Subject: Unmanned coaxial helicopter for a river authority

Hello,

We fit out aircraft for single customers. This one is a river authority on a low coast. It has to survey dykes all year and take supplies to gauging stations that floods cut off. For this we need an unmanned coaxial helicopter, rated for 600 kg at take-off, and we expect to order 30 a year.

It should carry 150 kg of goods for at least half an hour, with the survey equipment still fitted. The goods travel in a closed case of 80 litres or more, which the aircraft lets go on the ground by remote command. Heavy fuel is the only fuel on site. Days reach 30 °C. Gusts and rough landings may load it to 3.5 g at full mass, and nothing may stay bent.

The landing pads leave a clear circle of 7.5 m. The shed is 7.5 m deep, with a door 2.0 m wide and 3.1 m high. The crew must get the aircraft inside without taking the blades off.

We supply two instruments, both on 28 V DC:
- a radar pod of 14 kg, 422 x 300 mm and 259 mm deep under its mounting face, with four M8 threads at 140 x 100 mm;
- a camera ball of 144 mm and 2 kg, with three M6 threads on a 34 mm circle. It needs a free view ahead and down.

People work close to the aircraft, so the engine must stop from a control on the body and, separately, by radio.

The price aim is 250,000 euros each without our instruments, and 60,000 euros once for tooling. Our builder is a metalworking and machine shop. It has no laminating room and can't add one.

Regards,
Technical purchasing

---

**Lift, pad and shed**

At 600 kg the rotors lift 5.9 kN. On a 6.4 m disc of 32.2 m² the air goes down at 8.6 m/s, so the ideal power is 5.9 x 8.6 = 51 kW. With blade drag, interference between the rotors, drive losses and the alternator I estimate 99 kW, and about 102 at 30 °C. A bought three-cylinder heavy-fuel engine gives 112 kW for take-off and 92 continuously.

A 7.2 m rotor would save about 6 kW of ideal power, but would leave only 150 mm round it on the pad. With 6.4 m I have 550 mm for landing errors. The tail ends 3.09 m behind the mast, inside the disc.

The shed settles the number of blades. Three to a rotor would stand at least 4.8 m wide, or need folding joints. Two blades can be turned to within 6 degrees of the body's line on both rotors at once. The skids are then the widest part, at 1.70 m.

The hubs stand 610 mm apart. Steel stops limit each rotor's teeter to 4 degrees. Tilted opposite ways, the tips close 2 x 3,200 x sin 4° = 446 mm, which leaves 164 for blade bending. Only their own pull keeps the blades nearly straight, so a tied-down run must measure the bending, and a sum from it must show that 164 is enough at 3.5 g. More distance would mean a longer, softer mast.

**From 4,650 to 552 rpm**

One bevel pinion between two facing wheels turns the shafts opposite ways without further gears. Done in one step, the ratio of 8.43 would need a wheel of 135 teeth, 675 mm across at module 5, and the cowl is 588 wide. So a toothed belt takes 132/47 and the bevels 48/16. The belt also spans the 345 mm from the engine up to the pinion.

At full torque the pinion carries 230 x 132/47 = 646 N m. That is 18.8 kN at the middle of the teeth, or 9.4 kN at each mesh if they share evenly. The root stress is about 9,400 / (36 x 4.3 x 0.3) = 200 MPa, and case-hardened 16MnCr5 endures about 430. The rotors together get 230 x 8.43 x 0.94 = 1,820 N m.

Each rotor's lift at 3.5 g is 10.3 kN. On the lower rotor's shaft the teeth add 9.4 x tan 20° x sin 71.6° = 3.2. The 6014 bearing takes about 15 axially against these 13.5, and the 6310 more. At 30 a year, a gear case turned and milled from 6061 needs no casting pattern.

The engine stands on rubber. Only a rubber coupling, rated for 400 N m, joins it to the clutch. The small pulley runs on a fixed axle in a milled yoke, so engine movement doesn't bend a shaft.

**Blades and heads without a laminating room**

Carbon blades would be lighter, but the builder can't laminate. Bought ones would need two sets of moulds, as the rotors turn opposite ways, and those would have to come out of the 60,000 euros for tooling. I rout the blade from ash, with a cedar trailing body and a brass bar in the nose. The brass brings the weight forward to the pitch axis, against flutter.

Each blade pulls with about 45 kN at its root, and with its grip 49 kN at the hub. Steel doublers pass the 45 to two M12 bolts in double shear: 45,000 / (4 x 113) = 100 MPa. A bought strap rated at 150 kN holds the grip, so the needle bearings take none of this pull. The heads are mostly 7075, turned and milled.

**Control**

Three servos lift and tilt the lower swashplate, and four long rods repeat its movement at the upper one. I estimate 60 N m per blade. At the rods' radius of 135 mm four blades ask 4 x 444 = 1.8 kN, and the servos give 3 x 35 / 0.05 = 2.1 kN continuously.

For yaw, a rod inside the inner shaft moves a slider by 16 mm. Rockers turn that into 16 x 27/90 = 4.8 mm at the 95 mm upper horns, or 2.9 degrees. The slider needs about 380 N and its servo gives 700. Nothing electrical turns with the rotors, so they need no slip rings.

**Frame, skin and legs**

The frame is welded from square and rectangular S355 tube with walls of 0.9 to 1.6 mm. Welded aluminium would lose strength at every joint. Two beams 101.6 mm deep carry the gearbox. With the rotors tilted 3 degrees at 3.5 g, the lift passes 54 mm to one side of the mast at this height. One beam then takes 14.6 kN, and bears 193 MPa at its bolt holes, where S355 yields at 355. I estimate that the mast nods at 10 to 12 Hz on them, between once and twice a turn (9.2 and 18.4 Hz).

Sandwich skins need the same missing room. I use vacuum-formed ASA, 1.5 to 1.9 mm thick, on folded 5052 formers. Thirteen panels and one scoop shape need only plugs. ASA softens near 95 °C, so the skin is cut back to a 140 mm opening round the exhaust. A stainless shield stands 6.8 mm off it, with air behind. The tied-down run must show that the skin stays cooler, or the opening must grow.

The cross tubes are the landing springs. At 3.5 g one tube may take 55 percent of the load, 5.7 kN a leg. Then 5,700 x 555 / 3,990 = 790 MPa, against about 1,100 for 42CrMo4 at 40 HRC. A 6061 tube of that size would stay bent.

**Balance and payload**

The heavy engine sits behind the mast, so a 24 kg lead battery goes in the nose. An 8 kg lithium one would move the balance aft by 16 x 1.4 / 400 = 56 mm. By my estimate the centre already lies 55 mm behind the mast with the tank dry and the case gone, and 1,080 below the rotors. That takes 2.9 degrees of tilt. Twice that is past the stops. But 2.9 leaves only 1.1 for steering and gusts, so ballast in the nose, and a rack further aft to match, must be worked out.

The camera hangs under the nose, with the radar behind it and the case between the skids. The case hangs by two lugs on a release rack. The rack's bolt slides on both lugs and rack, so pulling it under some 165 kg takes 2 x 0.15 x 1,620 = 490 N at a friction of 0.15. The actuator gives 500, and 1,000 at its peak.

**Hoses, cables and building order**

Most cables run above the tank, and pass the side formers and the rear bulkhead in grommets. Two CAN lines loop through servos and engine controller, and a third serves the payloads. A 1,200 W fan draws air in at the spine, through the radiator and out of the belly. The gearbox has a dry sump with its own pump and cooler.

The order is: frame, formers and tail; tank; gearbox; yoke and belt; engine; radiator; rotor heads and controls; oil system and avionics; belly; skids and payloads; skin; blades. Most panels come off with M5 screws, but for the chin and belly panels the instruments, skids and cargo rack must come off first. A new belt is harder work, because the coupling must be undone and the engine slid back.

**Check against the brief**

- 600 kg at take-off: to be tested. The estimate is 99 to 102 kW of 112. Above about 570 kg, or 560 at 30 °C, it hovers on the take-off rating only, which I limit to five minutes.
- 150 kg of goods: to be tested on the scales, with 32 kg of fuel. I budget 374 kg empty with equipment, but the pieces add up to about 418. That is the price of wood, steel and formed plastic. So 418 + 150 + 32 makes 600, and only the fuel can give way: half an hour takes about 14 kg. The nose ballast comes out of the fuel too: up to 400 x 55 / 1,600 = 14 kg, which leaves 18. Only 4 of these are spare, and the steel partition, the skid switch, the skirt and any stronger rack draw on them too, so their added weight must be settled first. A full tank of 66 kg leaves 116 kg for goods, or at most 102 with that ballast.
- Half an hour: to be tested. 32 kg at about 27 kg/h gives over an hour, and the 18 left beside full ballast at most 40 minutes, but at full mass only in forward flight.
- Case: size met, about 84 litres inside; safe release not yet met, and release under a full load to be tested. It drops 74 mm to the ground, and a full load's middle must lie within 100 mm of the rack's middle. The case's own middle is 158 mm ahead of that, so a folded partition closes its front 150 mm, and an even load lies 83 ahead. Of uneven goods, the heavy ones must be packed toward the rear. A skid switch must block release in flight, and a rubber skirt keep toes from under the case. Where the switch feels the aircraft's weight, and how the skirt gives way as the case lands, must still be worked out.
- 3.5 g: not yet met by the rack, the rest to be tested. The worked sections pass a single such load, but the fatigue of blade roots, heads and shafts, and the aluminium welds of skids and tail, must still be worked out. The release rack is rated for 200 kg, and its maker has yet to confirm that this covers a full case at 3.5 g. If he can't, one that holds 165 x 3.5 = 578 kg must replace it.
- Pad: met, 6.4 m.
- Shed: size met, 6.4 m long, 1.70 m wide, and 2.77 m high with a blade tilted to its stop. Rolling it in is to be tested: two clip-on ground wheels, not in the model yet, go with each aircraft, and are pinned to lugs on the skids. The door leaves 330 mm for their lift. Each is rated for 300 kg, as half of 418 + 66 kg is 242. They stand inside the skids, so the width stays 1.70 m.
- Instruments: met. The radar clears the ground by 197 mm. Both plates match the threads given, and nothing stands ahead of the camera or under it.
- 30 °C: to be tested. I estimate 62 kW of cooling where a hover needs 53.
- Heavy fuel: met.
- All year on the coast: not shown. Most aluminium parts are bare in the model, and need a finish against salt. How rain and frost act on the wooden blades and the electrics must be worked out and tested.
- Two ways to stop: there, but not yet fully separate. A button and a separate receiver each drop a relay of their own, and the two contacts feed fuel valve and engine controller in series. With one shared relay, a welded contact would defeat both. So could a crushed cable, as both coil circuits share one on their way aft, and each must get its own. Each way is tried alone before the day's first flight, or the other would hide a welded contact. The button sits near the tail's end, 400 mm inside the disc's edge and so within reach from outside it, as a tilted lower blade passes 1.71 m up.
- No laminating room: met, as blades and skin need no fibre lay-up.
- Price and tooling: not costed. Quotes and shop hours must be added up against 250,000 and 60,000 euros before release.

Other weak spots: the small pulley's bearings last an estimated 1,800 hours, so an interval for changing them must be set. The mast's sideways mode may lie near twice a turn, and its nodding only 9 percent above once, so a ground vibration test comes before the first flight. If either is too near, the gearbox beams and their struts must be resized. The partition between engine and tank is no certified firewall. It must be remade in stainless steel, with fireproof seals. In the present 1.2 mm that would add about 0.66 x 1.2 x 5.2 = 4 kg, all that is spare, so a thinner sheet, its nuts and the seals must be worked out.

The model that follows still lacks the nose ballast with the rack further aft, a rack proven for 3.5 g, the skid switch, the skirt, separate stop cables, and the steel partition with its seals. All of these guard people, so all of them hold up release.

design.py (build123d, millimetres) builds the pieces and their assembly, and ends with product, the parts list, where each made piece names the folder of its shop programs. Its other words: bodies: what moves as one, the first standing still; joins: how the copies of a body hold; joints: a tree, each at 0 in the pose drawn; stops: copies that meet at the end of a range; loops: pins that close a linkage; couples: gears, screws, belts and cables; cables: drawn only; order: each copy with the way it comes from, and how far; show: about six seconds of the product at work; yearly: how many are made in a year; spec: the ratings, loads, sizes and flows of such a product; drives: what moves each axis; tools: tool points with their payload; balances: it walks, flies, swims or balances. Part 1 of 6:

FILE: design.py
"""Unmanned coaxial helicopter, rated for 600 kg at take-off. The mast stands on the z axis, and the nose points to -x."""

import math
from collections import defaultdict, namedtuple
from contextlib import contextmanager
from functools import cache

from build123d import *


# ---------------------------------------------------------------- Main sizes
ROTOR_R, CHORD = 3200, 200
LOWER_HUB_Z, UPPER_HUB_Z = 1820, 2430
LOWER_AZIMUTH, UPPER_AZIMUTH = -4, 15
CONING, UNDERSLING = 2, 55
TEETER = 4  # to steel stops: tilted opposite ways, the tips close 446 of the 610 between the rotors, and 164 are left for bending
LOWER_SWASH_Z = 1555
UPPER_SWASH_Z, SLIDER_Z = 2165, 2298
ROD_R = 135  # circle of the control rods, and length of the lower pitch horns
UPPER_HORN = 95  # shorter by the rockers' ratio, so that both rotors get the same pitch
GEARBOX_Z = 1225
ENGINE_X, ENGINE_Z = 321, 880  # middle of the output flange
SKID_Y, GEAR_X = 820, (-695, 565)

# ---------------------------------------------------------------- Features
AFT, FORE, RIGHT, LEFT, UP, DOWN = (Vector(v) for v in ((1, 0, 0), (-1, 0, 0), (0, 1, 0), (0, -1, 0), (0, 0, 1), (0, 0, -1)))
SIDES = (1, -1)
PITCH = {3: 0.5, 4: 0.7, 5: 0.8, 6: 1, 8: 1.25, 10: 1.5, 12: 1.75, 16: 1.5, 22: 1.5, 45: 1.5, 50: 1.5}
SUNK_HEAD, GLUE_LINE = 2.24, 0.15  # ISO 10642, in diameters; thickness of a bond
Bore = namedtuple("Bore", "at along d depth kind", defaults=["drilled"])  # kind: drilled, reamed, tapped (all through), blind (tapped), sunk (countersunk) or seat (flat floor)
Flange = namedtuple("Flange", "start end legs holes wing", defaults=[(), 0])  # legs: (angle, length); holes in the last leg: (along the edge, along the leg, d)
Sheet = namedtuple("Sheet", "thickness radius web flanges", defaults=[()])


def sin(angle):
    return math.sin(math.radians(angle))


def cos(angle):
    return math.cos(math.radians(angle))


def polar(r, angle, z=0):
    return Vector(r * cos(angle), r * sin(angle), z)


def bolt_circle(count, r, z, along, d, depth, kind="drilled", start=0):
    return [Bore(polar(r, start + 360 * k / count, z), along, d, depth, kind) for k in range(count)]


def radial_holes(angles, r, z, d, depth, kind="drilled"):
    return [Bore(polar(r, a, z), polar(-1, a), d, depth, kind) for a in angles]


def chamfered(profile):
    """Radius and z of each corner of a turned outline that is given as (diameter, z) or (diameter, z, chamfer)."""
    corners, points = [Vector(p[0] / 2, p[1]) for p in profile], []
    for k, (p, here) in enumerate(zip(profile, corners)):
        points += [here + (other - here).normalized() * p[2] for other in (corners[k - 1], corners[(k + 1) % len(corners)])] if len(p) > 2 else [here]
    return [(p.X, p.Y) for p in points]


def outline(corners, holes=()):
    """A face within corners (x, y) or (x, y, radius), less round holes (x, y, d)."""
    area = sum(a[0] * b[1] - a[1] * b[0] for a, b in zip(corners, [*corners[1:], corners[0]]))
    with BuildSketch() as sketch:
        Polygon(*[c[:2] for c in corners][::1 if area > 0 else -1], align=None)
        for x, y, *radius in corners:
            if radius:
                fillet(sketch.vertices().sort_by_distance((x, y, 0))[0], radius[0])
        for x, y, d in holes:
            with Locations((x, y)):
                Circle(d / 2, mode=Mode.SUBTRACT)
    return sketch.sketch.face()


def oblong(x0, x1, y0, y1, *radius):
    return [(x0, y0, *radius), (x1, y0, *radius), (x1, y1, *radius), (x0, y1, *radius)]


def lever(r0, r1, length):
    """A face round two circles on the x axis."""
    lean = math.degrees(math.acos((r0 - r1) / length))
    a, b = polar(r0, lean), polar(r1, lean) + AFT * length
    with BuildSketch() as sketch:
        with BuildLine():
            Line(b, a)
            ThreePointArc(a, (-r0, 0), (a.X, -a.Y))
            Line((a.X, -a.Y), (b.X, -b.Y))
            ThreePointArc((b.X, -b.Y), (length + r1, 0), b)
        make_face()
    return sketch.sketch.face()


def star(r, arms, corner):
    """A disc with arms (angle, reach, width at the disc, width at the tip, offset), rounded where they meet it."""
    with BuildSketch() as sketch:
        Circle(r)
        for angle, reach, root, tip, offset in arms:
            with Locations(Rot(0, 0, angle)):
                Polygon((0.7 * r, offset - root / 2), (reach, offset - tip / 2), (reach, offset + tip / 2), (0.7 * r, offset + root / 2), align=None)
        ends = [v for e in sketch.edges().filter_by(GeomType.LINE) for v in e.vertices()]
        fillet([v for v in ends if abs(v.center().length - r) < 0.01], corner)
    return sketch.sketch.face()


def turn(profile, plane=Plane.XY, mode=Mode.ADD):
    """Revolves a turned outline about the plane's normal."""
    revolve(plane * (Plane.XZ * outline(chamfered(profile))), Axis(plane.origin, plane.z_dir), mode=mode)


def slab(face, z0, z1, plane=Plane.XY, mode=Mode.ADD):
    extrude(plane.offset(z0) * face, z1 - z0, dir=plane.z_dir, mode=mode)


def block(x0, x1, y0, y1, z0, z1, radius=0, mode=Mode.ADD):
    box = Solid.make_box(x1 - x0, y1 - y0, z1 - z0, Plane((x0, y0, z0)))
    add(box.fillet(radius, box.edges()) if radius else box, mode=mode)


def boss(at, along, d, length, mode=Mode.ADD):
    add(Solid.make_cylinder(d / 2, length, Plane(at, z_dir=along)), mode=mode)


def pipe(corners, d, radius, wall=0):
    with BuildLine() as path:
        FilletPolyline(*corners, radius=radius)
    for size, mode in ((d, Mode.ADD), (d - 2 * wall, Mode.SUBTRACT))[:2 if wall else 1]:
        pieces = []
        for edge in path.edges():
            start = Plane(edge @ 0, z_dir=edge % 0)
            if edge.geom_type == GeomType.LINE:
                pieces.append(Solid.make_cylinder(size / 2, edge.length, start))
            else:
                section = Face(Wire.make_circle(size / 2, Plane(edge @ 0, edge @ 0 - edge.arc_center, edge % 0)))
                pieces.append(Solid.revolve(section, math.degrees(edge.length / radius), Axis(edge.arc_center, (edge % 0).cross(edge % 1))))
        add(pieces, mode=mode)


def drill(holes):
    """Threads are plain; a blind one has its tap drill four pitches deeper."""
    tools = []
    for at, along, d, depth, kind in holes:
        corners = [(0, -0.5), (d / 2, -0.5), (d / 2, depth), (0, depth)]
        if kind == "blind":
            core, floor = (d - PITCH[d]) / 2, depth + 4 * PITCH[d]
            corners[3:] = [(core, depth), (core, floor), (0, floor + 0.6 * core)]
        if kind == "sunk":
            rim = SUNK_HEAD * d / 2
            corners[1:2] = [(rim, -0.5), (rim, 0), (d / 2, rim - d / 2)]
        section = Face(Wire.make_polygon([(r, 0, z) for r, z in corners]))
        tools.append(Plane(at, z_dir=along) * Solid.revolve(section, 360, Axis.Z))
    if tools:
        add(tools, mode=Mode.SUBTRACT)


def folded(sheet):
    """A sheet's web, lying on z = 0, with its flanges; a positive angle folds upward."""
    t, r = sheet.thickness, sheet.radius
    with BuildPart() as part:
        slab(sheet.web, 0, t)
        for start, end, legs, holes, wing in sheet.flanges:
            edge = Vector(end) - Vector(start)
            place = Plane(Vector(start), x_dir=edge.cross(UP), z_dir=UP).location
            for k, (angle, length) in enumerate(legs):
                centre = t + r if angle > 0 else -r
                cut = Face(Wire.make_polygon([(0, 0, 0), (0, edge.length, 0), (0, edge.length, t), (0, 0, t)]))
                bend = place * Solid.revolve(cut, abs(angle), Axis((0, 0, centre), (0, -angle, 0)))
                place = place * Pos(0, 0, centre) * Rot(0, -angle, 0) * Pos(0, 0, -centre)
                leg = outline(oblong(0, length, -wing, edge.length + wing), [(u, v, d) for v, u, d in holes if k == len(legs) - 1])
                add([bend, place * Solid.extrude(leg, UP * t)])
                place = place * Pos(length, 0, 0)
    return part.part


def turned(profile, holes=()):
    with BuildPart() as part:
        turn(profile)
        drill(holes)
    return part.part


def sleeve(d, bore, length):
    return [(bore, 0), (d, 0), (d, length), (bore, length)]


def mirrored(shape):
    with BuildPart() as part:
        add(shape)
        mirror(about=Plane.XZ, mode=Mode.REPLACE)
    return part.part


SKIN = dict(side=1.5, aft=1.5, boom=1.5, chin=1.7, belly=1.8, hood=1.9, cowl=1.9)  # walls of the formed panels: the deeper the draw, the thicker
EDGE = 14  # radius of the creases
SEAM = 1  # gap between panels
BELLY_Z = 505
CHINE = Plane((0, 0, 735), x_dir=(1, 0, 0.026), z_dir=(-0.026, 0, 1))  # the widest line rises toward the tail
HOOD_SEAM, AFT_SEAM, BOOM_SEAM = -776, 1049, 1445  # along the chine
COWL_SEAM = 496  # above the chine
CHINE_FORE, CHINE_AFT, NOTCH = (-910, 450, 711), (420, 450, 746), (1150, 325, 1165)
CHEEK, NOSE_CORNER, NOSE_TIP = (-1145, 388, 905), (-1640, 215, 692), (-1760, 0, 689)
KNEE_TOP, KNEE_FOOT, TAIL_TIP = (1355, 276, 968), (1660, 197, 618), (2950, 28, 722)
# Each facet is given by three of its corners on the right side.
HULL = [
    ((0, 0, BELLY_Z), (100, 0, BELLY_Z), (0, 100, BELLY_Z)),  # belly
    (CHINE_FORE, CHINE_AFT, (420, 280, BELLY_Z)),  # bilge
    (CHINE_FORE, CHINE_AFT, NOTCH),  # side
    (CHINE_AFT, NOTCH, KNEE_FOOT),  # quarter
    (CHINE_FORE, CHEEK, NOSE_CORNER),  # cheek
    (CHINE_FORE, NOSE_CORNER, (-1620, 115, BELLY_Z)),  # jaw
    (NOSE_TIP, NOSE_CORNER, (-1690, 0, BELLY_Z)),  # chin
    (NOSE_TIP, NOSE_CORNER, (-1680, 0, 845)),  # snout
    (CHEEK, (-1620, 221, 715), (-1665, 50, 835)),  # nose bevel
    ((-1680, 0, 845), (-1185, 0, 1045), (-1185, 250, 990)),  # bonnet
    (NOTCH, KNEE_TOP, (1180, 0, 1175)),  # back
    ((1000, 0, BELLY_Z), (1700, 0, 571), (1000, 250, 516)),  # keel
    ((1050, 318, 566), KNEE_FOOT, (1050, 240, 520))]  # keel bevel
BROW = [((-1290, 0, 975), (-795, 0, 1240), (-770, 290, 1222)), ((-795, 0, 1240), (205, 0, 1266), (-795, 290, 1226))]
COWL = [
    ((0, 294, 0), (100, 294, 0), (0, 294, 100)),  # upright band
    ((-150, 294, 1338), (750, 294, 1366), (350, 205, 1610)),  # shoulder
    ((-250, 0, 1608), (350, 0, 1624), (-250, 180, 1597)),  # top
    ((350, 0, 1624), (1270, 0, 1328), (350, 190, 1608)),  # spine
    ((750, 294, 1366), (1010, 294, 1272), (1235, 235, 1312)),  # spine bevel
    ((1270, 0, 1328), (1180, 0, 1175), NOTCH),  # under the beak
    ((-520, 0, 1235), (-262, 0, 1600), (-490, 170, 1235)),  # front
    ((-390, 294, 1225), (-150, 294, 1338), (-225, 130, 1595))]  # front bevel
BOOM = [
    (KNEE_TOP, KNEE_FOOT, TAIL_TIP),  # side
    ((1380, 0, 995), (2400, 0, 912), (1380, 200, 978)),  # top
    ((1420, 257, 905), (2400, 115, 842), (1380, 200, 978)),  # top bevel
    ((2400, 0, 912), (2950, 0, 775), (2400, 60, 906)),  # top of the tip
    ((2400, 115, 842), TAIL_TIP, (2400, 55, 906)),  # its bevel
    ((2965, 0, 728), (2900, 0, 662), (2960, 28, 728)),  # stern, below
    ((2965, 0, 728), (2930, 0, 780), (2960, 28, 728)),  # stern, above
    ((1700, 0, 571), (2900, 0, 662), (1700, 150, 578)),  # keel
    (KNEE_FOOT, (2950, 28, 712), (1700, 117, 576))]  # keel bevel
DUCT_R, DUCT_SUNK = 125, 62  # the air trough along each side: radius and depth
DUCT_UP = 372  # its middle, up the side from the chine
MOUTH_X, SCOOP_LENGTH, SCOOP_R, SCOOP_SUNK = -315, 850, 119, 28
DUCT_END = 110  # behind the mouth
NOSE_BODY, CABIN_BODY = ([*HULL, BROW[1]], {}), ([*HULL[:9], *HULL[10:], *BROW], {})
COWL_BODY, BOOM_BODY = (COWL, {"z_from": 400}), (BOOM, {"x_from": 1200})
ZONES = {  # each panel: from and to along the chine, from and to above it, and the bodies that it is cut from
    "chin": (-1900, HOOD_SEAM, -400, 0, [NOSE_BODY]),
    "belly": (HOOD_SEAM, AFT_SEAM, -400, 0, [NOSE_BODY]),
    "hood": (-1900, HOOD_SEAM, 0, 600, [NOSE_BODY, CABIN_BODY]),
    "side": (HOOD_SEAM, AFT_SEAM, 0, COWL_SEAM, [CABIN_BODY]),
    "cowl": (HOOD_SEAM, 1400, COWL_SEAM, 1000, [CABIN_BODY, COWL_BODY]),
    "aft": (AFT_SEAM, BOOM_SEAM, -400, COWL_SEAM, [CABIN_BODY, COWL_BODY, BOOM_BODY]),
    "boom": (BOOM_SEAM, 3100, -400, COWL_SEAM, [CABIN_BODY, BOOM_BODY])}


def facet(corners, side=1):
    """The plane through three corners, on the right (1) or left (-1) side, facing outward."""
    a, b, c = (Vector(x, side * y, z) for x, y, z in corners)
    inside = (200, 0, 1300) if corners in COWL else (2000, 0, 750) if corners in BOOM else (0, 0, 800)
    normal = (b - a).cross(c - a).normalized()
    return Plane(a, x_dir=b - a, z_dir=normal if normal.dot(a - Vector(inside)) > 0 else -normal)


def crystal(facets, depth, x_from=-2000, z_from=-400, duct=False):
    """The right half of the convex body within the facets, depth under the outer surface, with rounded creases; measured from the chine."""
    solid = Solid.make_box(6000, 1000, 2000, Plane((x_from, -150, z_from)))
    for corners in facets:
        plane = Plane(CHINE.location.inverse() * facet(corners).offset(-EDGE).location)
        if any((v.center() - plane.origin).dot(plane.z_dir) > 0.01 for v in solid.vertices()):
            solid = solid.split(plane, Keep.BOTTOM)
    if duct:
        solid = solid.cut(trough(EDGE)).solid()
    return solid.offset_3d(None, EDGE - depth, kind=Kind.ARC)


def flank(side):
    """The side facet as a plane at the intake's mouth: x aft, z outward."""
    plane = facet(HULL[2], side)
    up = plane.y_dir * (1 if plane.y_dir.Z > 0 else -1)
    return Plane(plane.origin + up * DUCT_UP + plane.x_dir * (MOUTH_X - CHINE_FORE[0]), x_dir=plane.x_dir, z_dir=plane.z_dir)


def trough(depth):
    r = DUCT_R + depth
    with BuildPart() as duct:
        with BuildSketch(Plane.XZ):
            with BuildLine():
                Polyline((DUCT_END + r, 0), (-1200, 0), (-1200, r), (DUCT_END, r))
                RadiusArc((DUCT_END, r), (DUCT_END + r, 0), r)
            make_face()
        revolve(axis=Axis.X)
    return CHINE.location.inverse() * flank(1).location * Pos(0, 0, DUCT_R - DUCT_SUNK) * duct.part


def zone_box(zone, beyond=0):
    x0, x1, z0, z1, _ = ZONES[zone]
    gap = SEAM / 2 - beyond
    return Solid.make_box(x1 - x0 - 2 * gap, 600, z1 - z0 - 2 * gap, Plane((x0 + gap, 0 if zone == "chin" else gap, z0 + gap)))


def fuselage(zone, depth, box):
    """The right half of the body (the whole of the chin) within a box, as a solid, depth under the outer surface."""
    with BuildPart() as half:
        for facets, limits in ZONES[zone][4]:
            add(crystal(facets, depth, duct=zone in ("hood", "side"), **limits) & box)
        if zone == "chin":
            mirror(about=Plane.XZ)
    return half.part


# ---------------------------------------------------------------- Gearbox
MODULE, PINION_TEETH, WHEEL_TEETH, FACE_WIDTH, SHIFT, BACKLASH = 5, 16, 48, 36, 0.3, 0.25
CONE = MODULE * math.hypot(PINION_TEETH, WHEEL_TEETH) / 2
TIGHT = 0.02  # interference of a bearing seat; the outer part is warmed to fit
SHRUNK = 0.08  # and of a seat in the aluminium gearbox, which must still grip at 80 C
SHIM = 0.5  # DIN 988; chosen from 0.1 to 1 at assembly, for the teeth's backlash and pattern and the taper bearings' preload
KEY_WIDE, KEY_HIGH, KEY_SUNK, KEYWAY, WHEEL_KEY, HEAD_KEY = 8, 7, 4, 3.3, 45, 70  # DIN 6885 A; two small keys to a hub, as the shafts are hollow
NUT_D, NUT_OUTSIDE, NUT_HIGH = 50, 70, 14  # the mast nuts, KMK 10
GLAND_DEEP, GLAND_WIDE = 1.5, 2.7  # for O-rings of 2: squeezed by 25%, filled to 78%
INNER_D, INNER_BORE, OUTER_D, OUTER_BORE = 50, 34.925, 70 + TIGHT, 54
SIXTHS, QUARTERS = range(0, 360, 60), range(0, 360, 90)
CASE_HALF, CASE_BORE, CASE_R, CASE_FACE = 66, 256, 134, 152
COVER_TOP, COVER_BOSS, COVER_SCREW_R, BOSS_SCREW_R = 76, 96, 140, 74
BEARING_Z, MAIN_SEAT = 72, 110 - SHRUNK  # the two bearings next to the wheels
SLEEVE_TOP, TOP_BEARING_Z = 239, 215
WHEEL_FROM, WHEEL_WEB, WHEEL_KEY_Z, WHEEL_TO = 24, 42, 48, BEARING_Z - SHIM
FOOT_Z, COLLAR_TO, BUSH_SCREW_Z = -146, 120, -139
PINION_D, PINION_SHOULDER, DRIVE_HEXAGON, PULLEY_SEAT, PINION_END = 40 + TIGHT, 126 - SHIM, 34, 268, 312
BRACKET_SCREW, BRACKET_BASE, BRACKET_PIN = 20, 8, 18
STAY_AZIMUTH, STAY_Z, SLEEVE_FLAT = 25, 180, 63  # the scissor that holds the fixed ring
SKIRT_Z, NECK_Z, HEAD_FLAT = -130, 175, 39  # scissor brackets on the lower mast head
HEAD_FROM, HEAD_KEY_Z, HEAD_SEAT, HEAD_TOP = -75, -25, 68, 78  # in the upper mast head
DOWEL_D, SKIRT_DOWEL, BLOCK_DOWEL = 12, 14, 30  # ISO 2338 in the skirt; ISO 8734, hardened, in the hub blocks
DOWEL_SEAT = DOWEL_D - 0.03  # in the outer shaft and the hub blocks: this press fit keeps the dowels in
YAW_PIN_Z, YAW_TRAVEL = -22, 17


def cone_point(teeth, distance, height):
    """Diameter and z of a point of a bevel gear, so far from the apex; height is over the pitch cone, as at the heel."""
    angle, height = math.degrees(math.asin(MODULE * teeth / 2 / CONE)), height * distance / CONE
    return 2 * (distance * sin(angle) + height * cos(angle)), distance * cos(angle) - height * sin(angle)


def tooth_flank(teeth, shift):
    """Points of one side of a tooth gap on the back cone, from the root to beyond the tip; the flank runs from them to the apex."""
    angle = math.degrees(math.asin(MODULE * teeth / 2 / CONE))
    pitch = MODULE * teeth / 2 / cos(angle)
    base, root, tip = pitch * cos(20), pitch - MODULE * (1.2 - shift), pitch + MODULE * (1.15 + shift)
    half = (MODULE * (math.pi / 2 - 2 * shift * sin(20) / cos(20)) + BACKLASH / 2) / 2 / pitch
    involute = lambda r: math.tan(a := math.acos(min(base / r, 1))) - a
    points = []
    for k in range(8):
        r = root + (tip - root) * k / 7
        turn_by = half + involute(r) - involute(pitch)
        d, z = cone_point(teeth, CONE, r * math.cos(turn_by) - pitch)
        points.append(Vector(d / 2, r * math.sin(turn_by), z))
    return points


def cut_teeth(teeth, shift):
    sections = []
    for size in (0.66, 1.03):
        one = [p * size for p in tooth_flank(teeth, shift)]
        other = [Vector(p.X, -p.Y, p.Z) for p in one]
        sections.append(Wire([Edge.make_spline(one), Edge.make_line(one[-1], other[-1]), Edge.make_spline(other[::-1]), Edge.make_line(other[0], one[0])]))
    gap = Solid.make_loft(sections, ruled=True)
    add([Rot(0, 0, 360 * k / teeth) * gap for k in range(teeth)], mode=Mode.SUBTRACT, clean=False)


def hexagon(flats):
    return outline([tuple(polar(flats / 2 / cos(30), a + 30))[:2] for a in SIXTHS])


WHEEL_TOE, PINION_TOE = cone_point(WHEEL_TEETH, CONE - FACE_WIDTH, MODULE * (1 - SHIFT)), cone_point(PINION_TEETH, CONE - FACE_WIDTH, MODULE * (1 + SHIFT))
WHEEL_RIM = [WHEEL_TOE, cone_point(WHEEL_TEETH, CONE, MODULE * (1 - SHIFT)), cone_point(WHEEL_TEETH, CONE, -16)]
UPPER_WHEEL, LOWER_WHEEL = ([(bore, WHEEL_FROM, 0.5), (hub, WHEEL_FROM, 0.5), (hub, WHEEL_TOE[1]), *WHEEL_RIM, (hub, WHEEL_RIM[-1][1]), (hub, WHEEL_TO, 0.5), (bore, WHEEL_TO, 1)]
                            for bore, hub in ((OUTER_D - TIGHT, 90), (INNER_D, 76)))
WHEEL_HOLES = bolt_circle(8, 66, WHEEL_WEB, UP, 30, 14)  # the oil drains through the webs
UPPER_WHEEL_GROOVE = (67, 73, WHEEL_FROM - 2.65, WHEEL_FROM)  # DIN 471
PINION_BEARINGS = (145, 228)  # backs of the two cups
HEXAGON_FROM, LEAD_IN, LEAD_ANGLE = PULLEY_SEAT - 2, 3, 15  # ISO 3601-2: the seal sleeve's O-ring clears the hexagon's turned corners, and rides up a cone onto the journal
LEAD_D = round(PINION_D - 2 * LEAD_IN * sin(LEAD_ANGLE) / cos(LEAD_ANGLE), 1)
PINION = [(0, PINION_TOE[1]), PINION_TOE, cone_point(PINION_TEETH, CONE, MODULE * (1 + SHIFT)), cone_point(PINION_TEETH, CONE, -14), (49, 124.5), (49, PINION_SHOULDER), (PINION_D, PINION_SHOULDER),
          (PINION_D, HEXAGON_FROM - LEAD_IN), (LEAD_D, HEXAGON_FROM), (LEAD_D, PINION_END, 3), (0, PINION_END)]
PINION_FLATS = (SIXTHS, DRIVE_HEXAGON / 2 - 0.03, HEXAGON_FROM, PINION_END + 1)
PINION_HOLES = [Bore((0, 0, PINION_END), DOWN, 12, 24, "blind")]


def keyways(bore, z0, z1):
    block(-bore / 2 - KEYWAY, bore / 2 + KEYWAY, -KEY_WIDE / 2, KEY_WIDE / 2, z0, z1, mode=Mode.SUBTRACT)


def keyseats(d, z, length):
    with BuildSketch(*(Plane(AFT * s * (d / 2 - KEY_SUNK) + UP * z, UP, AFT * s) for s in SIDES)) as floors:
        SlotOverall(length, KEY_WIDE)
    extrude(floors.sketch, KEY_HIGH, mode=Mode.SUBTRACT)


def bevel_wheel(profile):
    with BuildPart() as wheel:
        turn(profile)
        turn(sleeve(WHEEL_TOE[0] + 0.4, profile[1][0], WHEEL_WEB), mode=Mode.SUBTRACT)
        keyways(profile[0][0], WHEEL_FROM, WHEEL_TO)
        drill(WHEEL_HOLES)
        cut_teeth(WHEEL_TEETH, -SHIFT)
    return wheel.part


def make_upper_bevel_wheel():
    return bevel_wheel(UPPER_WHEEL)


def make_lower_bevel_wheel():
    return bevel_wheel(LOWER_WHEEL)


def make_bevel_pinion():
    with BuildPart() as pinion:
        turn(PINION)
        flats(*PINION_FLATS)
        drill(PINION_HOLES)
        cut_teeth(PINION_TEETH, SHIFT)
    return pinion.part


CARTRIDGE_PILOT, CARTRIDGE_SCREW_R, PORT_FACE = 96, 58, 144
CASE_END = [(336, CASE_HALF), (CASE_BORE + 2 * GLAND_WIDE, CASE_HALF), (CASE_BORE + 2 * GLAND_WIDE, CASE_HALF - GLAND_DEEP), (CASE_BORE, CASE_HALF - GLAND_DEEP)]
CASE = [*((d, -z) for d, z in CASE_END[::-1]), *CASE_END]
CASE_PORTS = [h for z in (-39, 0) for h in radial_holes((90, 270), PORT_FACE, z, 16, 17, "tapped")]  # speed pickup and sight glass; an oil jet ahead of each mesh
PICKUP_R, JET_R = 122, 112  # their tips: the pickup's stands 0.9 off the lower wheel's teeth
CASE_HOLES = [*(h for s in SIDES for h in bolt_circle(8, COVER_SCREW_R, s * CASE_HALF, DOWN * s, 8, 22, "blind", 22.5)), *CASE_PORTS,
              *(Bore((CASE_FACE, CARTRIDGE_SCREW_R * cos(a + 45), CARTRIDGE_SCREW_R * sin(a + 45)), FORE, 8, 17, "blind") for a in QUARTERS),
              Bore((CASE_FACE, 0, 0), FORE, CARTRIDGE_PILOT, 35, "reamed")]


def make_gear_case():
    lobes = [(a + 22.5, 150, 24, 24, 0) for a in range(45, 315, 45)]
    with BuildPart() as case:
        turn(CASE)
        slab(star(CASE_R, [(0, CASE_FACE, 136, 136, 0), (90, PORT_FACE, 30, 30, 0), (270, PORT_FACE, 30, 30, 0), *lobes], 10), -CASE_HALF, CASE_HALF, mode=Mode.INTERSECT)
        drill(CASE_HOLES)
    return case.part


COVER = [(100, CASE_HALF - 5, 0.5), (CASE_BORE - 0.12, CASE_HALF - 5, 0.8), (CASE_BORE - 0.12, CASE_HALF), (300, CASE_HALF, 0.5), (300, COVER_TOP, 1), (170, COVER_TOP), (170, COVER_BOSS, 1),
         (MAIN_SEAT + 2 * GLAND_WIDE, COVER_BOSS), (MAIN_SEAT + 2 * GLAND_WIDE, COVER_BOSS - GLAND_DEEP), (MAIN_SEAT, COVER_BOSS - GLAND_DEEP, 0.3), (MAIN_SEAT, BEARING_Z), (100, BEARING_Z)]
COVER_SCREWS = bolt_circle(8, COVER_SCREW_R, COVER_TOP, DOWN, 9, 10, start=22.5)
OIL_PORT = Bore(polar(110, 135, COVER_TOP), DOWN, 16, 15, "tapped")  # breather above, outlet to the oil pump below
COVER_HOLES = [*COVER_SCREWS, *bolt_circle(6, BOSS_SCREW_R, COVER_BOSS, DOWN, 8, 18, "blind"), OIL_PORT]


def make_gearbox_cover():
    return turned(COVER, COVER_HOLES)


MAST_SLEEVE = [(100, COVER_BOSS - 3.9), (MAIN_SEAT - 0.05, COVER_BOSS - 3.9, 0.6), (MAIN_SEAT - 0.05, COVER_BOSS), (168, COVER_BOSS, 0.5), (168, COVER_BOSS + 10, 0.5), (132, COVER_BOSS + 10),
               (132, SLEEVE_TOP, 0.6), (MAIN_SEAT, SLEEVE_TOP, 0.6), (MAIN_SEAT, TOP_BEARING_Z), (100, TOP_BEARING_Z)]
BOSS_SCREWS = bolt_circle(6, BOSS_SCREW_R, COVER_BOSS + 10, DOWN, 9, 10)
GUIDE_SCREW_R, SLEEVE_FLATS = 60.5, ((0,), SLEEVE_FLAT, STAY_Z - 32, STAY_Z + 32)
MAST_SLEEVE_HOLES = [*bolt_circle(6, BOSS_SCREW_R, COVER_BOSS, UP, 9, 10, start=-STAY_AZIMUTH), *bolt_circle(6, GUIDE_SCREW_R, SLEEVE_TOP, DOWN, 6, 15, "blind", 30),
                     *(Bore((SLEEVE_FLAT, 0, STAY_Z + s * BRACKET_SCREW), FORE, 8, 14, "tapped") for s in SIDES)]


def make_mast_sleeve():
    with BuildPart() as part:
        turn(MAST_SLEEVE)
        flats(*SLEEVE_FLATS)
        drill(MAST_SLEEVE_HOLES)
    return part.part


SWASH_LIFT = (-12, 21)  # to the stops; collective pitch uses -9.5 to 19
GUIDE_STOPS = [LOWER_SWASH_Z - GEARBOX_Z + lift + s * 27.5 for lift, s in zip(SWASH_LIFT, (-1, 1))]
SEAL_Z = TOP_BEARING_Z + 21
SWASH_GUIDE = [(100, TOP_BEARING_Z + 20), (MAIN_SEAT - 0.05, TOP_BEARING_Z + 20, 0.6), (MAIN_SEAT - 0.05, SLEEVE_TOP), (132, SLEEVE_TOP, 0.5), (132, SLEEVE_TOP + 12, 0.5), (88, SLEEVE_TOP + 12),
               (88, GUIDE_STOPS[0]), (79.92, GUIDE_STOPS[0]), (79.92, GUIDE_STOPS[1] + 9, 1), (72, GUIDE_STOPS[1] + 9), (72, SEAL_Z + 10), (90, SEAL_Z + 10), (90, SEAL_Z, 0.5), (100, SEAL_Z)]
GUIDE_GROOVE = (76.5, 82, GUIDE_STOPS[1], GUIDE_STOPS[1] + 2.65)  # DIN 471
GUIDE_SCREWS = bolt_circle(6, GUIDE_SCREW_R, SLEEVE_TOP + 12, DOWN, 6.6, 12, start=30)


def groove(floor, mouth, z0, z1):
    turn([(floor, z0), (mouth, z0), (mouth, z1), (floor, z1)], mode=Mode.SUBTRACT)


def make_swash_guide():
    with BuildPart() as guide:
        turn(SWASH_GUIDE)
        groove(*GUIDE_GROOVE)
        drill(GUIDE_SCREWS)
    return guide.part


OUTER_TOP = LOWER_HUB_Z + SKIRT_Z + 32 - GEARBOX_Z
OUTER_SHAFT = [(OUTER_BORE, WHEEL_FROM - 9), (OUTER_D, WHEEL_FROM - 9, 1), (OUTER_D, BEARING_Z + 20), (76.2, BEARING_Z + 20), (76.2, TOP_BEARING_Z), (OUTER_D, TOP_BEARING_Z), (OUTER_D, OUTER_TOP, 1), (OUTER_BORE, OUTER_TOP)]
DOWEL_AZIMUTHS = [a + 45 for a in QUARTERS]
OUTER_SHAFT_HOLES = [*radial_holes([a + LOWER_AZIMUTH for a in DOWEL_AZIMUTHS], OUTER_D / 2, LOWER_HUB_Z + SKIRT_Z - GEARBOX_Z, DOWEL_SEAT, 9, "reamed"),
                     *(h for s in SIDES for h in radial_holes([a + LOWER_AZIMUTH for a in QUARTERS], OUTER_D / 2, LOWER_HUB_Z + SKIRT_Z + s * BRACKET_SCREW - GEARBOX_Z, 8, 9, "tapped"))]
OUTER_KEYS = (OUTER_D, WHEEL_KEY_Z, WHEEL_KEY)


def make_outer_shaft():
    with BuildPart() as shaft:
        turn(OUTER_SHAFT)
        groove(*UPPER_WHEEL_GROOVE)
        keyseats(*OUTER_KEYS)
        drill(OUTER_SHAFT_HOLES)
    return shaft.part


INNER_TOP, SLOT_Z, SLOT_WIDTH = UPPER_HUB_Z + HEAD_TOP + NUT_HIGH + 2 - GEARBOX_Z, SLIDER_Z + YAW_PIN_Z - GEARBOX_Z, 8.1
SLIDE_D, SLIDE_FROM = INNER_D - 0.05, LOWER_HUB_Z + NECK_Z + 50 - GEARBOX_Z  # above the neck bearing, where the upper swashplate and the yaw slider slide
INNER_JOURNALS = [(INNER_D + TIGHT, 4 - COLLAR_TO, -WHEEL_FROM), (INNER_D, -WHEEL_FROM, SLIDE_FROM), (SLIDE_D, SLIDE_FROM, INNER_TOP)]
INNER_SHAFT = [(INNER_BORE, FOOT_Z), (NUT_D, FOOT_Z, 0.6), (NUT_D, INNER_JOURNALS[0][1]), *[(d, z) for d, *ends in INNER_JOURNALS for z in ends][:-1], (SLIDE_D, INNER_TOP, 0.6), (INNER_BORE, INNER_TOP)]
INNER_GROOVES = [(47, 53, z, z + 2.15) for z in (-WHEEL_FROM, UPPER_HUB_Z + HEAD_FROM - 2.15 - GEARBOX_Z)]  # DIN 471; the nuts draw wheel and head against these circlips
INNER_THREADS = (INNER_JOURNALS[0][1] - FOOT_Z, NUT_HIGH + 7)  # their lengths at the foot and at the top
INNER_KEYS = [(INNER_D + TIGHT, -WHEEL_KEY_Z, WHEEL_KEY), (SLIDE_D, UPPER_HUB_Z + HEAD_KEY_Z - GEARBOX_Z, HEAD_KEY)]
INNER_SHAFT_HOLES = radial_holes((90, 270), NUT_D / 2, BUSH_SCREW_Z, 5, 8, "tapped")  # their screws keep the yaw rod's bush in and the foot nut on


def make_inner_shaft():
    with BuildPart() as shaft:
        turn(INNER_SHAFT)
        for sizes in INNER_GROOVES:
            groove(*sizes)
        for keys in INNER_KEYS:
            keyseats(*keys)
        with BuildSketch(Plane.XZ):
            with Locations((0, SLOT_Z)):
                SlotCenterToCenter(2 * YAW_TRAVEL, SLOT_WIDTH, rotation=90)
        extrude(amount=INNER_D, both=True, mode=Mode.SUBTRACT)
        drill(INNER_SHAFT_HOLES)
    return shaft.part


FOOT_BEARING_END = BEARING_Z + 27
FOOT_CAP = [(MAIN_SEAT + 0.12, COVER_BOSS, 0.5), (168, COVER_BOSS, 0.5), (168, COVER_BOSS + 10, 1), (96, COVER_BOSS + 10), (96, 114, 1), (64, 114), (64, 110), (80, 110), (80, 101, 0.5), (100, 101),
            (100, FOOT_BEARING_END), (MAIN_SEAT + 0.12, FOOT_BEARING_END)]
THRUST_COLLAR = [(INNER_D + 0.05, FOOT_BEARING_END + GLAND_WIDE), (INNER_D + 2 * GLAND_DEEP, FOOT_BEARING_END + GLAND_WIDE), (INNER_D + 2 * GLAND_DEEP, FOOT_BEARING_END, 0.5),
                 (60, FOOT_BEARING_END, 1), (60, COLLAR_TO, 0.5), (INNER_D + 0.05, COLLAR_TO, 0.5)]  # it passes the upper rotor's lift from the foot nut to the bearing


def make_foot_cap():
    return turned(FOOT_CAP, BOSS_SCREWS)


def flats(angles, r, z0, z1):
    """Mills flats at r from the axis."""
    add([Rot(0, 0, a) * Solid.make_box(40, 80, z1 - z0, Plane((r, -40, z0))) for a in angles], mode=Mode.SUBTRACT)


def make_thrust_collar():
    return turned(THRUST_COLLAR)


CUP_SEAT, CARTRIDGE_D, CARTRIDGE_END = 68 - 3 * TIGHT, 86, 265
CARTRIDGE = [(CUP_SEAT, 128, 0.6), (CARTRIDGE_PILOT - 0.04, 128, 1), (CARTRIDGE_PILOT - 0.04, CASE_FACE), (132, CASE_FACE, 0.5), (132, CASE_FACE + 10, 0.5), (CARTRIDGE_D, CASE_FACE + 10),
             (CARTRIDGE_D, CARTRIDGE_END, 1), (CUP_SEAT, CARTRIDGE_END, 0.6), (CUP_SEAT, PINION_BEARINGS[1]), (61, PINION_BEARINGS[1]), (61, PINION_BEARINGS[0]), (CUP_SEAT, PINION_BEARINGS[0])]
CARTRIDGE_SCREWS = bolt_circle(4, CARTRIDGE_SCREW_R, CASE_FACE + 10, DOWN, 9, 10, start=45)
CARTRIDGE_GROOVE = (CARTRIDGE_PILOT - 2 * GLAND_DEEP, CARTRIDGE_PILOT + 2, 138, 138 + GLAND_WIDE)
# Oil is fed between the two bearings, which pump it outward: one into the case, the other to the drain behind the seal.
CARTRIDGE_PORTS = [h for a, z in ((0, 187), (270, 249)) for h in radial_holes([a], CARTRIDGE_D / 2, z, 8, 13, "tapped")]
SPACER_TO = PINION_BEARINGS[1] - SHIM
CONE_SPACER = [(PINION_D + 0.1, PINION_BEARINGS[0], 0.3), (47, PINION_BEARINGS[0], 0.3), (47, SPACER_TO, 0.3), (PINION_D + 0.1, SPACER_TO, 0.3)]
SLEEVE_FROM = PINION_BEARINGS[1] + 19
SEAL_SLEEVE = [(PINION_D + 0.03, SLEEVE_FROM + GLAND_WIDE), (PINION_D + 2 * GLAND_DEEP, SLEEVE_FROM + GLAND_WIDE), (PINION_D + 2 * GLAND_DEEP, SLEEVE_FROM, 0.3),
               (50, SLEEVE_FROM, 0.6), (50, PULLEY_SEAT, 0.5), (PINION_D + 0.03, PULLEY_SEAT, 0.5)]
PULLEY_WASHER = [(13, 0), (50, 0, 0.5), (50, 5, 1), (13, 5)]


def make_pinion_cartridge():
    with BuildPart() as cartridge:
        turn(CARTRIDGE)
        groove(*CARTRIDGE_GROOVE)
        drill([*CARTRIDGE_SCREWS, *CARTRIDGE_PORTS])
    return cartridge.part


def make_cone_spacer():
    return turned(CONE_SPACER)


def make_seal_sleeve():
    return turned(SEAL_SLEEVE)


def make_pulley_washer():
    return turned(PULLEY_WASHER)


# The toothed belt, 8M with carbon cords, is rated near 200 kW on these pulleys. It does not stretch: less than 1 mm tensions it.
BELT_PITCH, BELT_WIDE, BELT_BACK, CORD_HEIGHT, SMALL_TEETH, LARGE_TEETH = 8, 62, 2.5, 0.8, 47, 132
GROOVE_D, GROOVE_DEPTH = 5.8, 3.5  # the rounded tips between the grooves are not drawn
SMALL_PULLEY_D, LARGE_PULLEY_D = (round(teeth * BELT_PITCH / math.pi - 2 * CORD_HEIGHT, 2) for teeth in (SMALL_TEETH, LARGE_TEETH))
RIM_FROM, RIM_TO, WEB_TO, PULLEY_FLANGE = 172, 238, PULLEY_SEAT + 6, 2.28
CLUTCH_X = RIM_TO + PULLEY_FLANGE
PULLEY_HUB, WEB_ROOT, WEB_BLEND = 70, PULLEY_SEAT + 22, 10  # the belt runs ahead of the hub and bends the web at every turn: it thickens inward, and blends into the hub
LARGE_PULLEY = [(317, RIM_FROM, 1), (LARGE_PULLEY_D, RIM_FROM), (LARGE_PULLEY_D, RIM_TO), (322, RIM_TO), (265, WEB_TO), (PULLEY_HUB, WEB_ROOT), (PULLEY_HUB, PINION_END + 1, 1),
                (DRIVE_HEXAGON + 0.5, PINION_END + 1, 0.5), (DRIVE_HEXAGON + 0.5, PULLEY_SEAT, 0.5), (260, PULLEY_SEAT), (317, RIM_TO - 5)]
LARGE_PULLEY_WINDOWS = bolt_circle(6, 85, WEB_ROOT, DOWN, 55, WEB_ROOT - PULLEY_SEAT)
BEAM_X, BEAM_SCREW_Y = COVER_SCREW_R * cos(22.5), COVER_SCREW_R * sin(22.5)
# The small pulley runs on a fixed axle, and carries the clutch. Only a rubber coupling joins that to the engine, which rocks freely on its mounts.
YOKE_THICK, YOKE_Y, YOKE_TO = 50.8, 110, RIM_FROM - 12
YOKE_FROM = YOKE_TO - YOKE_THICK
IDLER_D, IDLER_WIDE, IDLER_SEAT, CLUTCH_PILOT = 40, 15, 68 - 0.05, 3  # the clutch is centred in the rear bearing's seat
IDLER_TO = RIM_TO - CLUTCH_PILOT
SMALL_PULLEY = [(IDLER_SEAT, RIM_FROM, 0.6), (SMALL_PULLEY_D, RIM_FROM), (SMALL_PULLEY_D, RIM_TO), (IDLER_SEAT, RIM_TO, 0.6), (IDLER_SEAT, IDLER_TO - IDLER_WIDE), (63, IDLER_TO - IDLER_WIDE),
                (63, RIM_FROM + IDLER_WIDE), (IDLER_SEAT, RIM_FROM + IDLER_WIDE)]
AXLE_BORE, AXLE_COLLAR, AXLE_END = 28.575, 46, IDLER_TO + 7
AXLE_SEAT, AXLE_JOURNAL = (IDLER_D + 3 * TIGHT, YOKE_FROM, YOKE_TO), (IDLER_D - 0.01, RIM_FROM, AXLE_END)  # pressed into the yoke; the bearings' inner rings stand still, and slide on
AXLE = [(AXLE_BORE, YOKE_FROM), (AXLE_SEAT[0], YOKE_FROM, 1), (AXLE_SEAT[0], YOKE_TO), (AXLE_COLLAR, YOKE_TO, 0.3), (AXLE_COLLAR, RIM_FROM, 0.3), (AXLE_JOURNAL[0], RIM_FROM),
        (AXLE_JOURNAL[0], AXLE_END, 1), (AXLE_BORE, AXLE_END)]
AXLE_GROOVE = (37.5, 42, IDLER_TO, IDLER_TO + 1.85)  # DIN 471
SMALL_PULLEY_SCREWS = bolt_circle(6, 44, RIM_FROM, UP, 6.8, RIM_TO - RIM_FROM)


def belt_grooves(d, teeth):
    return bolt_circle(teeth, (d + GROOVE_D) / 2 - GROOVE_DEPTH, RIM_FROM, UP, GROOVE_D, RIM_TO - RIM_FROM)


def make_large_pulley():
    with BuildPart() as pulley:
        turn(LARGE_PULLEY)
        fillet(pulley.edges().filter_by(GeomType.CIRCLE).filter_by_position(Axis.Z, WEB_ROOT - 1, WEB_ROOT + 1), WEB_BLEND)
        slab(hexagon(DRIVE_HEXAGON), PULLEY_SEAT - 1, PINION_END + 2, mode=Mode.SUBTRACT)
        drill([*LARGE_PULLEY_WINDOWS, *belt_grooves(LARGE_PULLEY_D, LARGE_TEETH)])
    return pulley.part


def make_small_pulley():
    return turned(SMALL_PULLEY, [*SMALL_PULLEY_SCREWS, *belt_grooves(SMALL_PULLEY_D, SMALL_TEETH)])


def flat_ring(thick, d, bore, holes, hole_d):
    with BuildSketch() as web:
        Circle(d / 2)
        Circle(bore / 2, mode=Mode.SUBTRACT)
        with Locations(*[(h.at.X, h.at.Y) for h in holes]):
            Circle(hole_d / 2, mode=Mode.SUBTRACT)
    return Sheet(thick, 0, web.face())


def pulley_flange():
    return flat_ring(PULLEY_FLANGE, 130, 68.4, SMALL_PULLEY_SCREWS, 6.6)


def make_pulley_flange():
    return folded(pulley_flange())


def make_pulley_axle():
    with BuildPart() as axle:
        turn(AXLE)
        groove(*AXLE_GROOVE)
    return axle.part


def make_drive_belt():
    """Round the large pulley at the origin and the small one on the x axis."""
    edges = [(RIM_FROM + RIM_TO + s * BELT_WIDE) / 2 for s in (-1, 1)]
    with BuildPart() as belt:  # its back, without the teeth
        for over, mode in ((BELT_BACK, Mode.ADD), (0, Mode.SUBTRACT)):
            slab(lever(LARGE_PULLEY_D / 2 + over, SMALL_PULLEY_D / 2 + over, GEARBOX_Z - ENGINE_Z), *edges, mode=mode)
    return belt.part


# ---------------------------------------------------------------- Hubs
CHEEK_IN, CHEEK_OUT, TRUNNION_FLAT, TRUNNION_SCREW_R = 47, 63, 45.4, 19
BLOCK_FROM, BLOCK_TO, BLOCK_HALF = 51, 117, 32.5
BLOCK_SCREWS, BLOCK_DOWELS = ((70, -22), (102, 22)), ((70, 19), (100, -19))  # the dowels carry the blade's pull, and the screws only clamp
STRAP_PINS, STRAP_PIN_D, BLADE_BOLTS, BLADE_BOLT_D = (86, 315), 16.03, (378, 418), 12.03  # each strap pulls with 49 kN
HORN_FROM, GRIP_FROM, FORK_FROM, GRIP_TO = 152, 164, 350, 440
ROOT_HALF, DOUBLER, ROOT_SHIM = 25, 3.04, 0.46  # the shims are chosen at assembly, to fill the fork
FORK_INSIDE, FORK_HALF, GRIP_D, GRIP_FLAT, HORN_SCREW_R = ROOT_HALF + GLUE_LINE + DOUBLER + ROOT_SHIM + 0.03, 42, 78, 40, 34
BALL_HALF = 6  # half the width of a rod end's ball
TRUNNION_SEATS = radial_holes((90, 270), TRUNNION_FLAT, UNDERSLING, 28, 16, "seat")
NECK_BEARING_Z = NECK_Z + 32
LOWER_HEAD = [(OUTER_D - TIGHT, SKIRT_Z - 32, 1), (84, SKIRT_Z - 32, 1), (84, 28), (98, 35), (98, 75), (84, 86), (84, NECK_BEARING_Z + 19, 1), (72 - TIGHT, NECK_BEARING_Z + 19, 0.6), (72 - TIGHT, NECK_BEARING_Z),
              (66, NECK_BEARING_Z), (66, NECK_BEARING_Z - 2), (OUTER_BORE, NECK_BEARING_Z - 2), (OUTER_BORE, SKIRT_Z + 32), (OUTER_D - TIGHT, SKIRT_Z + 32)]
NECK_GROOVE = (75, 70, NECK_BEARING_Z + 12, NECK_BEARING_Z + 14.65)  # DIN 472
SKIRT_SCREWS = [h for s in SIDES for h in radial_holes(QUARTERS, HEAD_FLAT, SKIRT_Z + s * BRACKET_SCREW, 8.2, 7)]
SKIRT_DOWELS = radial_holes(DOWEL_AZIMUTHS, 42, SKIRT_Z, DOWEL_D, 8, "reamed")  # they carry the lower rotor's torque and lift
LOWER_HEAD_HOLES = [*TRUNNION_SEATS, *SKIRT_SCREWS, *SKIRT_DOWELS, *(Bore((0, -HEAD_FLAT, NECK_Z + s * BRACKET_SCREW), RIGHT, 8, 15, "tapped") for s in SIDES)]
UPPER_HEAD = [(SLIDE_D - TIGHT, HEAD_FROM, 0.5), (84, HEAD_FROM, 5), (84, 28), (98, 35), (98, HEAD_TOP, 3), (NUT_D + 1, HEAD_TOP, 0.5), (NUT_D + 1, HEAD_SEAT), (SLIDE_D - TIGHT, HEAD_SEAT)]
MAST_CAP = [(0, -10), (INNER_BORE - 0.2, -10, 1), (INNER_BORE - 0.2, 0), (47, 0), (47, 2), (24, 5), (0, 5)]
TRUNNION_FLATS = ((90, 270), TRUNNION_FLAT, 26, 88)
SKIRT_FLATS, NECK_FLAT = (QUARTERS, HEAD_FLAT, SKIRT_Z - 33, SKIRT_Z + 30), ((270,), HEAD_FLAT, NECK_Z - 30, NECK_Z + 30)

STOP_D = round(2 * (BLOCK_FROM * cos(TEETER - CONING) - BLOCK_HALF * sin(TEETER - CONING) - UNDERSLING * sin(TEETER)), 1)  # the hub block lands on it nearly flat
TEETER_STOP = [(84.06, -43, 0.5), (STOP_D, -43, 0.5), (STOP_D, -27, 0.5), (84.06, -27, 0.5)]


def make_lower_mast_head():
    with BuildPart() as head:
        turn(LOWER_HEAD)
        groove(*NECK_GROOVE)
        flats(*TRUNNION_FLATS)
        flats(*SKIRT_FLATS)
        flats(*NECK_FLAT)
        drill(LOWER_HEAD_HOLES)
    return head.part


def make_upper_mast_head():
    with BuildPart() as head:
        turn(UPPER_HEAD)
        flats(*TRUNNION_FLATS)
        keyways(*UPPER_HEAD[0][:2], HEAD_TOP)
        drill(TRUNNION_SEATS)
    return head.part


def make_mast_cap():
    return turned(MAST_CAP)


def make_teeter_stop():
    return turned(TEETER_STOP)


CHEEK_THICK = CHEEK_OUT - CHEEK_IN
CHEEK_SCREWS, CHEEK_DOWELS = ([Bore((s * (x * cos(CONING) - z * sin(CONING)), x * sin(CONING) + z * cos(CONING), CHEEK_THICK), DOWN, d, CHEEK_THICK, kind) for s in SIDES for x, z in places]
                              for places, d, kind in ((BLOCK_SCREWS, 10.5, "drilled"), (BLOCK_DOWELS, DOWEL_D + 0.03, "reamed")))
CHEEK_HOLES = [*CHEEK_SCREWS, *CHEEK_DOWELS, Bore((0, UNDERSLING, CHEEK_THICK), DOWN, 25, CHEEK_THICK, "reamed"), Bore((0, -2, CHEEK_THICK), DOWN, 24, CHEEK_THICK),
               *(h._replace(at=h.at + RIGHT * UNDERSLING) for h in bolt_circle(4, TRUNNION_SCREW_R, CHEEK_THICK, DOWN, 5, CHEEK_THICK, "tapped", 45))]


def make_hub_cheek():
    with BuildPart() as cheek:
        slab(outline([(-117, -31, 6), (117, -31, 6), (117, 37, 6), (59, 37, 20), (0, UNDERSLING + 41, 28), (-59, 37, 20), (-117, 37, 6)]), 0, CHEEK_THICK)
        drill(CHEEK_HOLES)
    return cheek.part


TRUNNION_D, TRUNNION_LONG = 24.97, 32
TRUNNION = [(0, -TRUNNION_LONG), (TRUNNION_D, -TRUNNION_LONG, 1), (TRUNNION_D, 0), (49, 0, 0.3), (49, 5, 0.5), (0, 5)]
TRUNNION_SCREWS = bolt_circle(4, TRUNNION_SCREW_R, 5, DOWN, 5.5, 5, start=45)


def make_trunnion():
    return turned(TRUNNION, TRUNNION_SCREWS)


BLOCK_PIN = Bore((STRAP_PINS[0], 0, BLOCK_HALF), DOWN, STRAP_PIN_D, 2 * BLOCK_HALF, "reamed")
BLOCK_DOWEL_HOLES = [Bore(Vector(x, s * CHEEK_IN, z), LEFT * s, DOWEL_SEAT, BLOCK_DOWEL - CHEEK_THICK + 2, "reamed") for s in SIDES for x, z in BLOCK_DOWELS]
# Spindle, grip and blade root are sized for stiffness: the blades' first lag mode lies at about 1.25 times the rotors' speed.
SPINDLE_D, SPINDLE_BORE, SPINDLE_COLLAR, SPINDLE_FILLET, SPINDLE_SHOULDERS, SPINDLE_TO = 49.99, 38.1, 57, 1.5, (BLOCK_TO + 2, HORN_FROM - 0.3), 289
BLOCK_HOLES = [Bore((BLOCK_TO, 0, 0), FORE, SPINDLE_D + 0.03, BLOCK_TO - BLOCK_FROM, "reamed"), BLOCK_PIN, *BLOCK_DOWEL_HOLES,
               *(Bore((x, s * CHEEK_IN, z), LEFT * s, 10, 21, "blind") for s in SIDES for x, z in BLOCK_SCREWS)]


def make_hub_block():
    with BuildPart() as part:
        slab(outline(oblong(-CHEEK_IN, CHEEK_IN, -BLOCK_HALF, BLOCK_HALF, 2)), BLOCK_FROM, BLOCK_TO, Plane.YZ)
        drill(BLOCK_HOLES)
    return part.part


SPINDLE = [(SPINDLE_BORE, BLOCK_FROM), (SPINDLE_D, BLOCK_FROM, 1), (SPINDLE_D, SPINDLE_SHOULDERS[0]), *((SPINDLE_COLLAR, z, 0.3) for z in SPINDLE_SHOULDERS), (SPINDLE_D, SPINDLE_SHOULDERS[1]),
           (SPINDLE_D, SPINDLE_TO, 1.5), (SPINDLE_BORE, SPINDLE_TO)]
SPINDLE_HOLES = [Bore((0, 26, STRAP_PINS[0]), LEFT, STRAP_PIN_D, 52, "reamed")]
NEEDLES_AT, NEEDLE_D = (GRIP_FROM + 5, 265), 58
NEEDLE_SPACER = [(54, 0), (NEEDLE_D - 0.1, 0, 0.4), (NEEDLE_D - 0.1, NEEDLES_AT[1] - NEEDLES_AT[0] - 20, 0.4), (54, NEEDLES_AT[1] - NEEDLES_AT[0] - 20)]
NEEDLE_SEAT = NEEDLE_D - 2 * TIGHT
GRIP = [(NEEDLE_SEAT, GRIP_FROM, 0.6), (GRIP_D, GRIP_FROM, 0.5), (GRIP_D, 288), (100, 340), (100, 424), (80, GRIP_TO), (0, GRIP_TO), (0, 334), (38, 334), (38, 291), (52, 291), (52, NEEDLES_AT[1] + 20),
        (NEEDLE_SEAT, NEEDLES_AT[1] + 20)]
GRIP_PIN = Bore((0, GRIP_FLAT, STRAP_PINS[1]), LEFT, STRAP_PIN_D, 2 * GRIP_FLAT, "reamed")
FORK_HOLES = [Bore((0, FORK_HALF, z), LEFT, BLADE_BOLT_D, 2 * FORK_HALF, "reamed") for z in BLADE_BOLTS]
GRIP_HOLES = [GRIP_PIN, *FORK_HOLES, *bolt_circle(4, HORN_SCREW_R, GRIP_FROM, UP, 5, 15, "blind", 45)]


def make_spindle():
    with BuildPart() as spindle:
        turn(SPINDLE)
        circles = spindle.edges().filter_by(GeomType.CIRCLE).filter_by_position(Axis.Z, BLOCK_TO, HORN_FROM)
        fillet(circles.group_by(SortBy.RADIUS)[0], SPINDLE_FILLET)
        drill(SPINDLE_HOLES)
    return spindle.part


def make_needle_spacer():
    return turned(NEEDLE_SPACER)


def make_blade_grip():
    edge = [(GRIP_FLAT, 100), (GRIP_FLAT, 330, 10), (FORK_HALF, 346), (FORK_HALF, GRIP_TO + 5), (FORK_INSIDE, GRIP_TO + 5), (FORK_INSIDE, FORK_FROM, 10)]
    with BuildPart() as grip:
        turn(GRIP)
        slab(outline([*edge, *((-y, *rest) for y, *rest in edge[::-1])]), -GRIP_FLAT, GRIP_FLAT, Plane.YZ, Mode.INTERSECT)
        drill(GRIP_HOLES)
    return grip.part


HORN_THICK = GRIP_FROM - HORN_FROM
HORN_SCREWS = bolt_circle(4, HORN_SCREW_R, 0, UP, 5.5, HORN_THICK, start=45)
HORN_POST = [(0, BALL_HALF), (14, BALL_HALF, 0.8), (14, 16), (25.4, 126), (25.4, HORN_FROM), (0, HORN_FROM)]
HORN_POST_HOLES = [Bore((0, 0, BALL_HALF), UP, 8, 16, "blind"), Bore((0, 0, HORN_FROM), DOWN, 10, 21, "blind")]


def horn_holes(length):
    return [*HORN_SCREWS, Bore((0, 0, 0), UP, 53, HORN_THICK), Bore((length, 0, 0), UP, 10.2, HORN_THICK)]


def pitch_horn(length):
    with BuildPart() as horn:
        slab(lever(GRIP_FLAT, 14, length), 0, HORN_THICK)
        drill(horn_holes(length))
    return horn.part


def make_lower_pitch_horn():
    return pitch_horn(ROD_R)


def make_upper_pitch_horn():
    return pitch_horn(UPPER_HORN)


def make_horn_post():
    return turned(HORN_POST, HORN_POST_HOLES)


BLADE = [  # radius, leading edge ahead of the pitch axis, chord, thickness, thickness of the trailing edge, incidence
    (FORK_FROM + 11, 45, 90, 56, 50, 0), (455, 45, 90, 56, 50, 0), (580, 48, 156, 58, 10, 0), (660, 50, CHORD, 24, 2, 6.5), (3050, 50, CHORD, 24, 2, 0.4),
    (3120, 36, 186, 20, 2, 0.2), (3170, 0, 150, 15, 2, 0.1), (ROTOR_R, -62, 88, 8, 2, 0)]
# The heavy nose and the light trailing body bring the blade's weight onto its pitch axis, so that it doesn't flutter.
NOSE_FROM, NOSE_TO, NOSE_BACK, NOSE_DEEP, NOSE_MITRE = 1100, 3020, 37, 13, 60
SPAR_BACK, NOSE_SCREWS, NOSE_PITCH = -7, 10, 200  # screws through the spar hold the bar's 16 kN more than twice over; its glue is elastic, and seals the seam
NOSE_RAMP = sin(NOSE_MITRE) / cos(NOSE_MITRE)
NOSE_REBATE = [(NOSE_FROM - 1.5 - 20 * NOSE_RAMP, NOSE_BACK + 20), (NOSE_FROM - 1.5, NOSE_BACK, 6), (NOSE_TO + 1.5, NOSE_BACK, 6), (NOSE_TO + 1.5 + 20 * NOSE_RAMP, NOSE_BACK + 20)]
INLAY = [(700, -160), (700, -115, 7), (1100, SPAR_BACK, 7), (3030, SPAR_BACK, 7), (3030, -160)]
NOSE_HOLES = [Bore((NOSE_PITCH * (k - (NOSE_SCREWS - 1) / 2), 0, 0), RIGHT, 5, 7, "blind") for k in range(NOSE_SCREWS)]
# Six bolts, 12 diameters and more from the wood's end, pass the blade's 45 kN to the doublers; they hold twice that without the glue.
ROOT_BOLTS = [(x, s * 16) for x in (460, 510, 560) for s in SIDES]
BUSH_D, BUSH_HALF = 18, ROOT_HALF + GLUE_LINE  # the bushes keep the doublers apart, and so set the glue lines
BLADE_BUSH = [(12.1, -BUSH_HALF, 0.4), (BUSH_D - 0.1, -BUSH_HALF, 0.6), (BUSH_D - 0.1, BUSH_HALF, 0.6), (12.1, BUSH_HALF, 0.4)]
BLADE_HOLES = [Bore((x, 0, ROOT_HALF), DOWN, BUSH_D, 2 * ROOT_HALF) for x in BLADE_BOLTS]
DOUBLER_HOLES = [Bore((x, y, DOUBLER), DOWN, d, DOUBLER, "reamed") for places, d in (([(x, 0) for x in BLADE_BOLTS], BLADE_BOLT_D), (ROOT_BOLTS, 8.03)) for x, y in places]


def half_thickness(s, thickness, trailing):
    """A NACA four-digit section with a blunt trailing edge, at the share s of its chord."""
    return 5 * thickness * (0.2969 * math.sqrt(s) - 0.126 * s - 0.3516 * s**2 + 0.2843 * s**3 - 0.1036 * s**4) + trailing * s / 2


def blade_point(row, u, hand):
    """u runs from -1 at the trailing edge below, round the nose, to 1 above; hand is 1 on the lower rotor and -1 on the upper."""
    x, lead, chord, thickness, trailing, incidence = row
    y = lead - chord * u * u
    return Vector(x, hand * y, math.copysign(half_thickness(u * u, thickness, trailing), u) + y * sin(incidence))
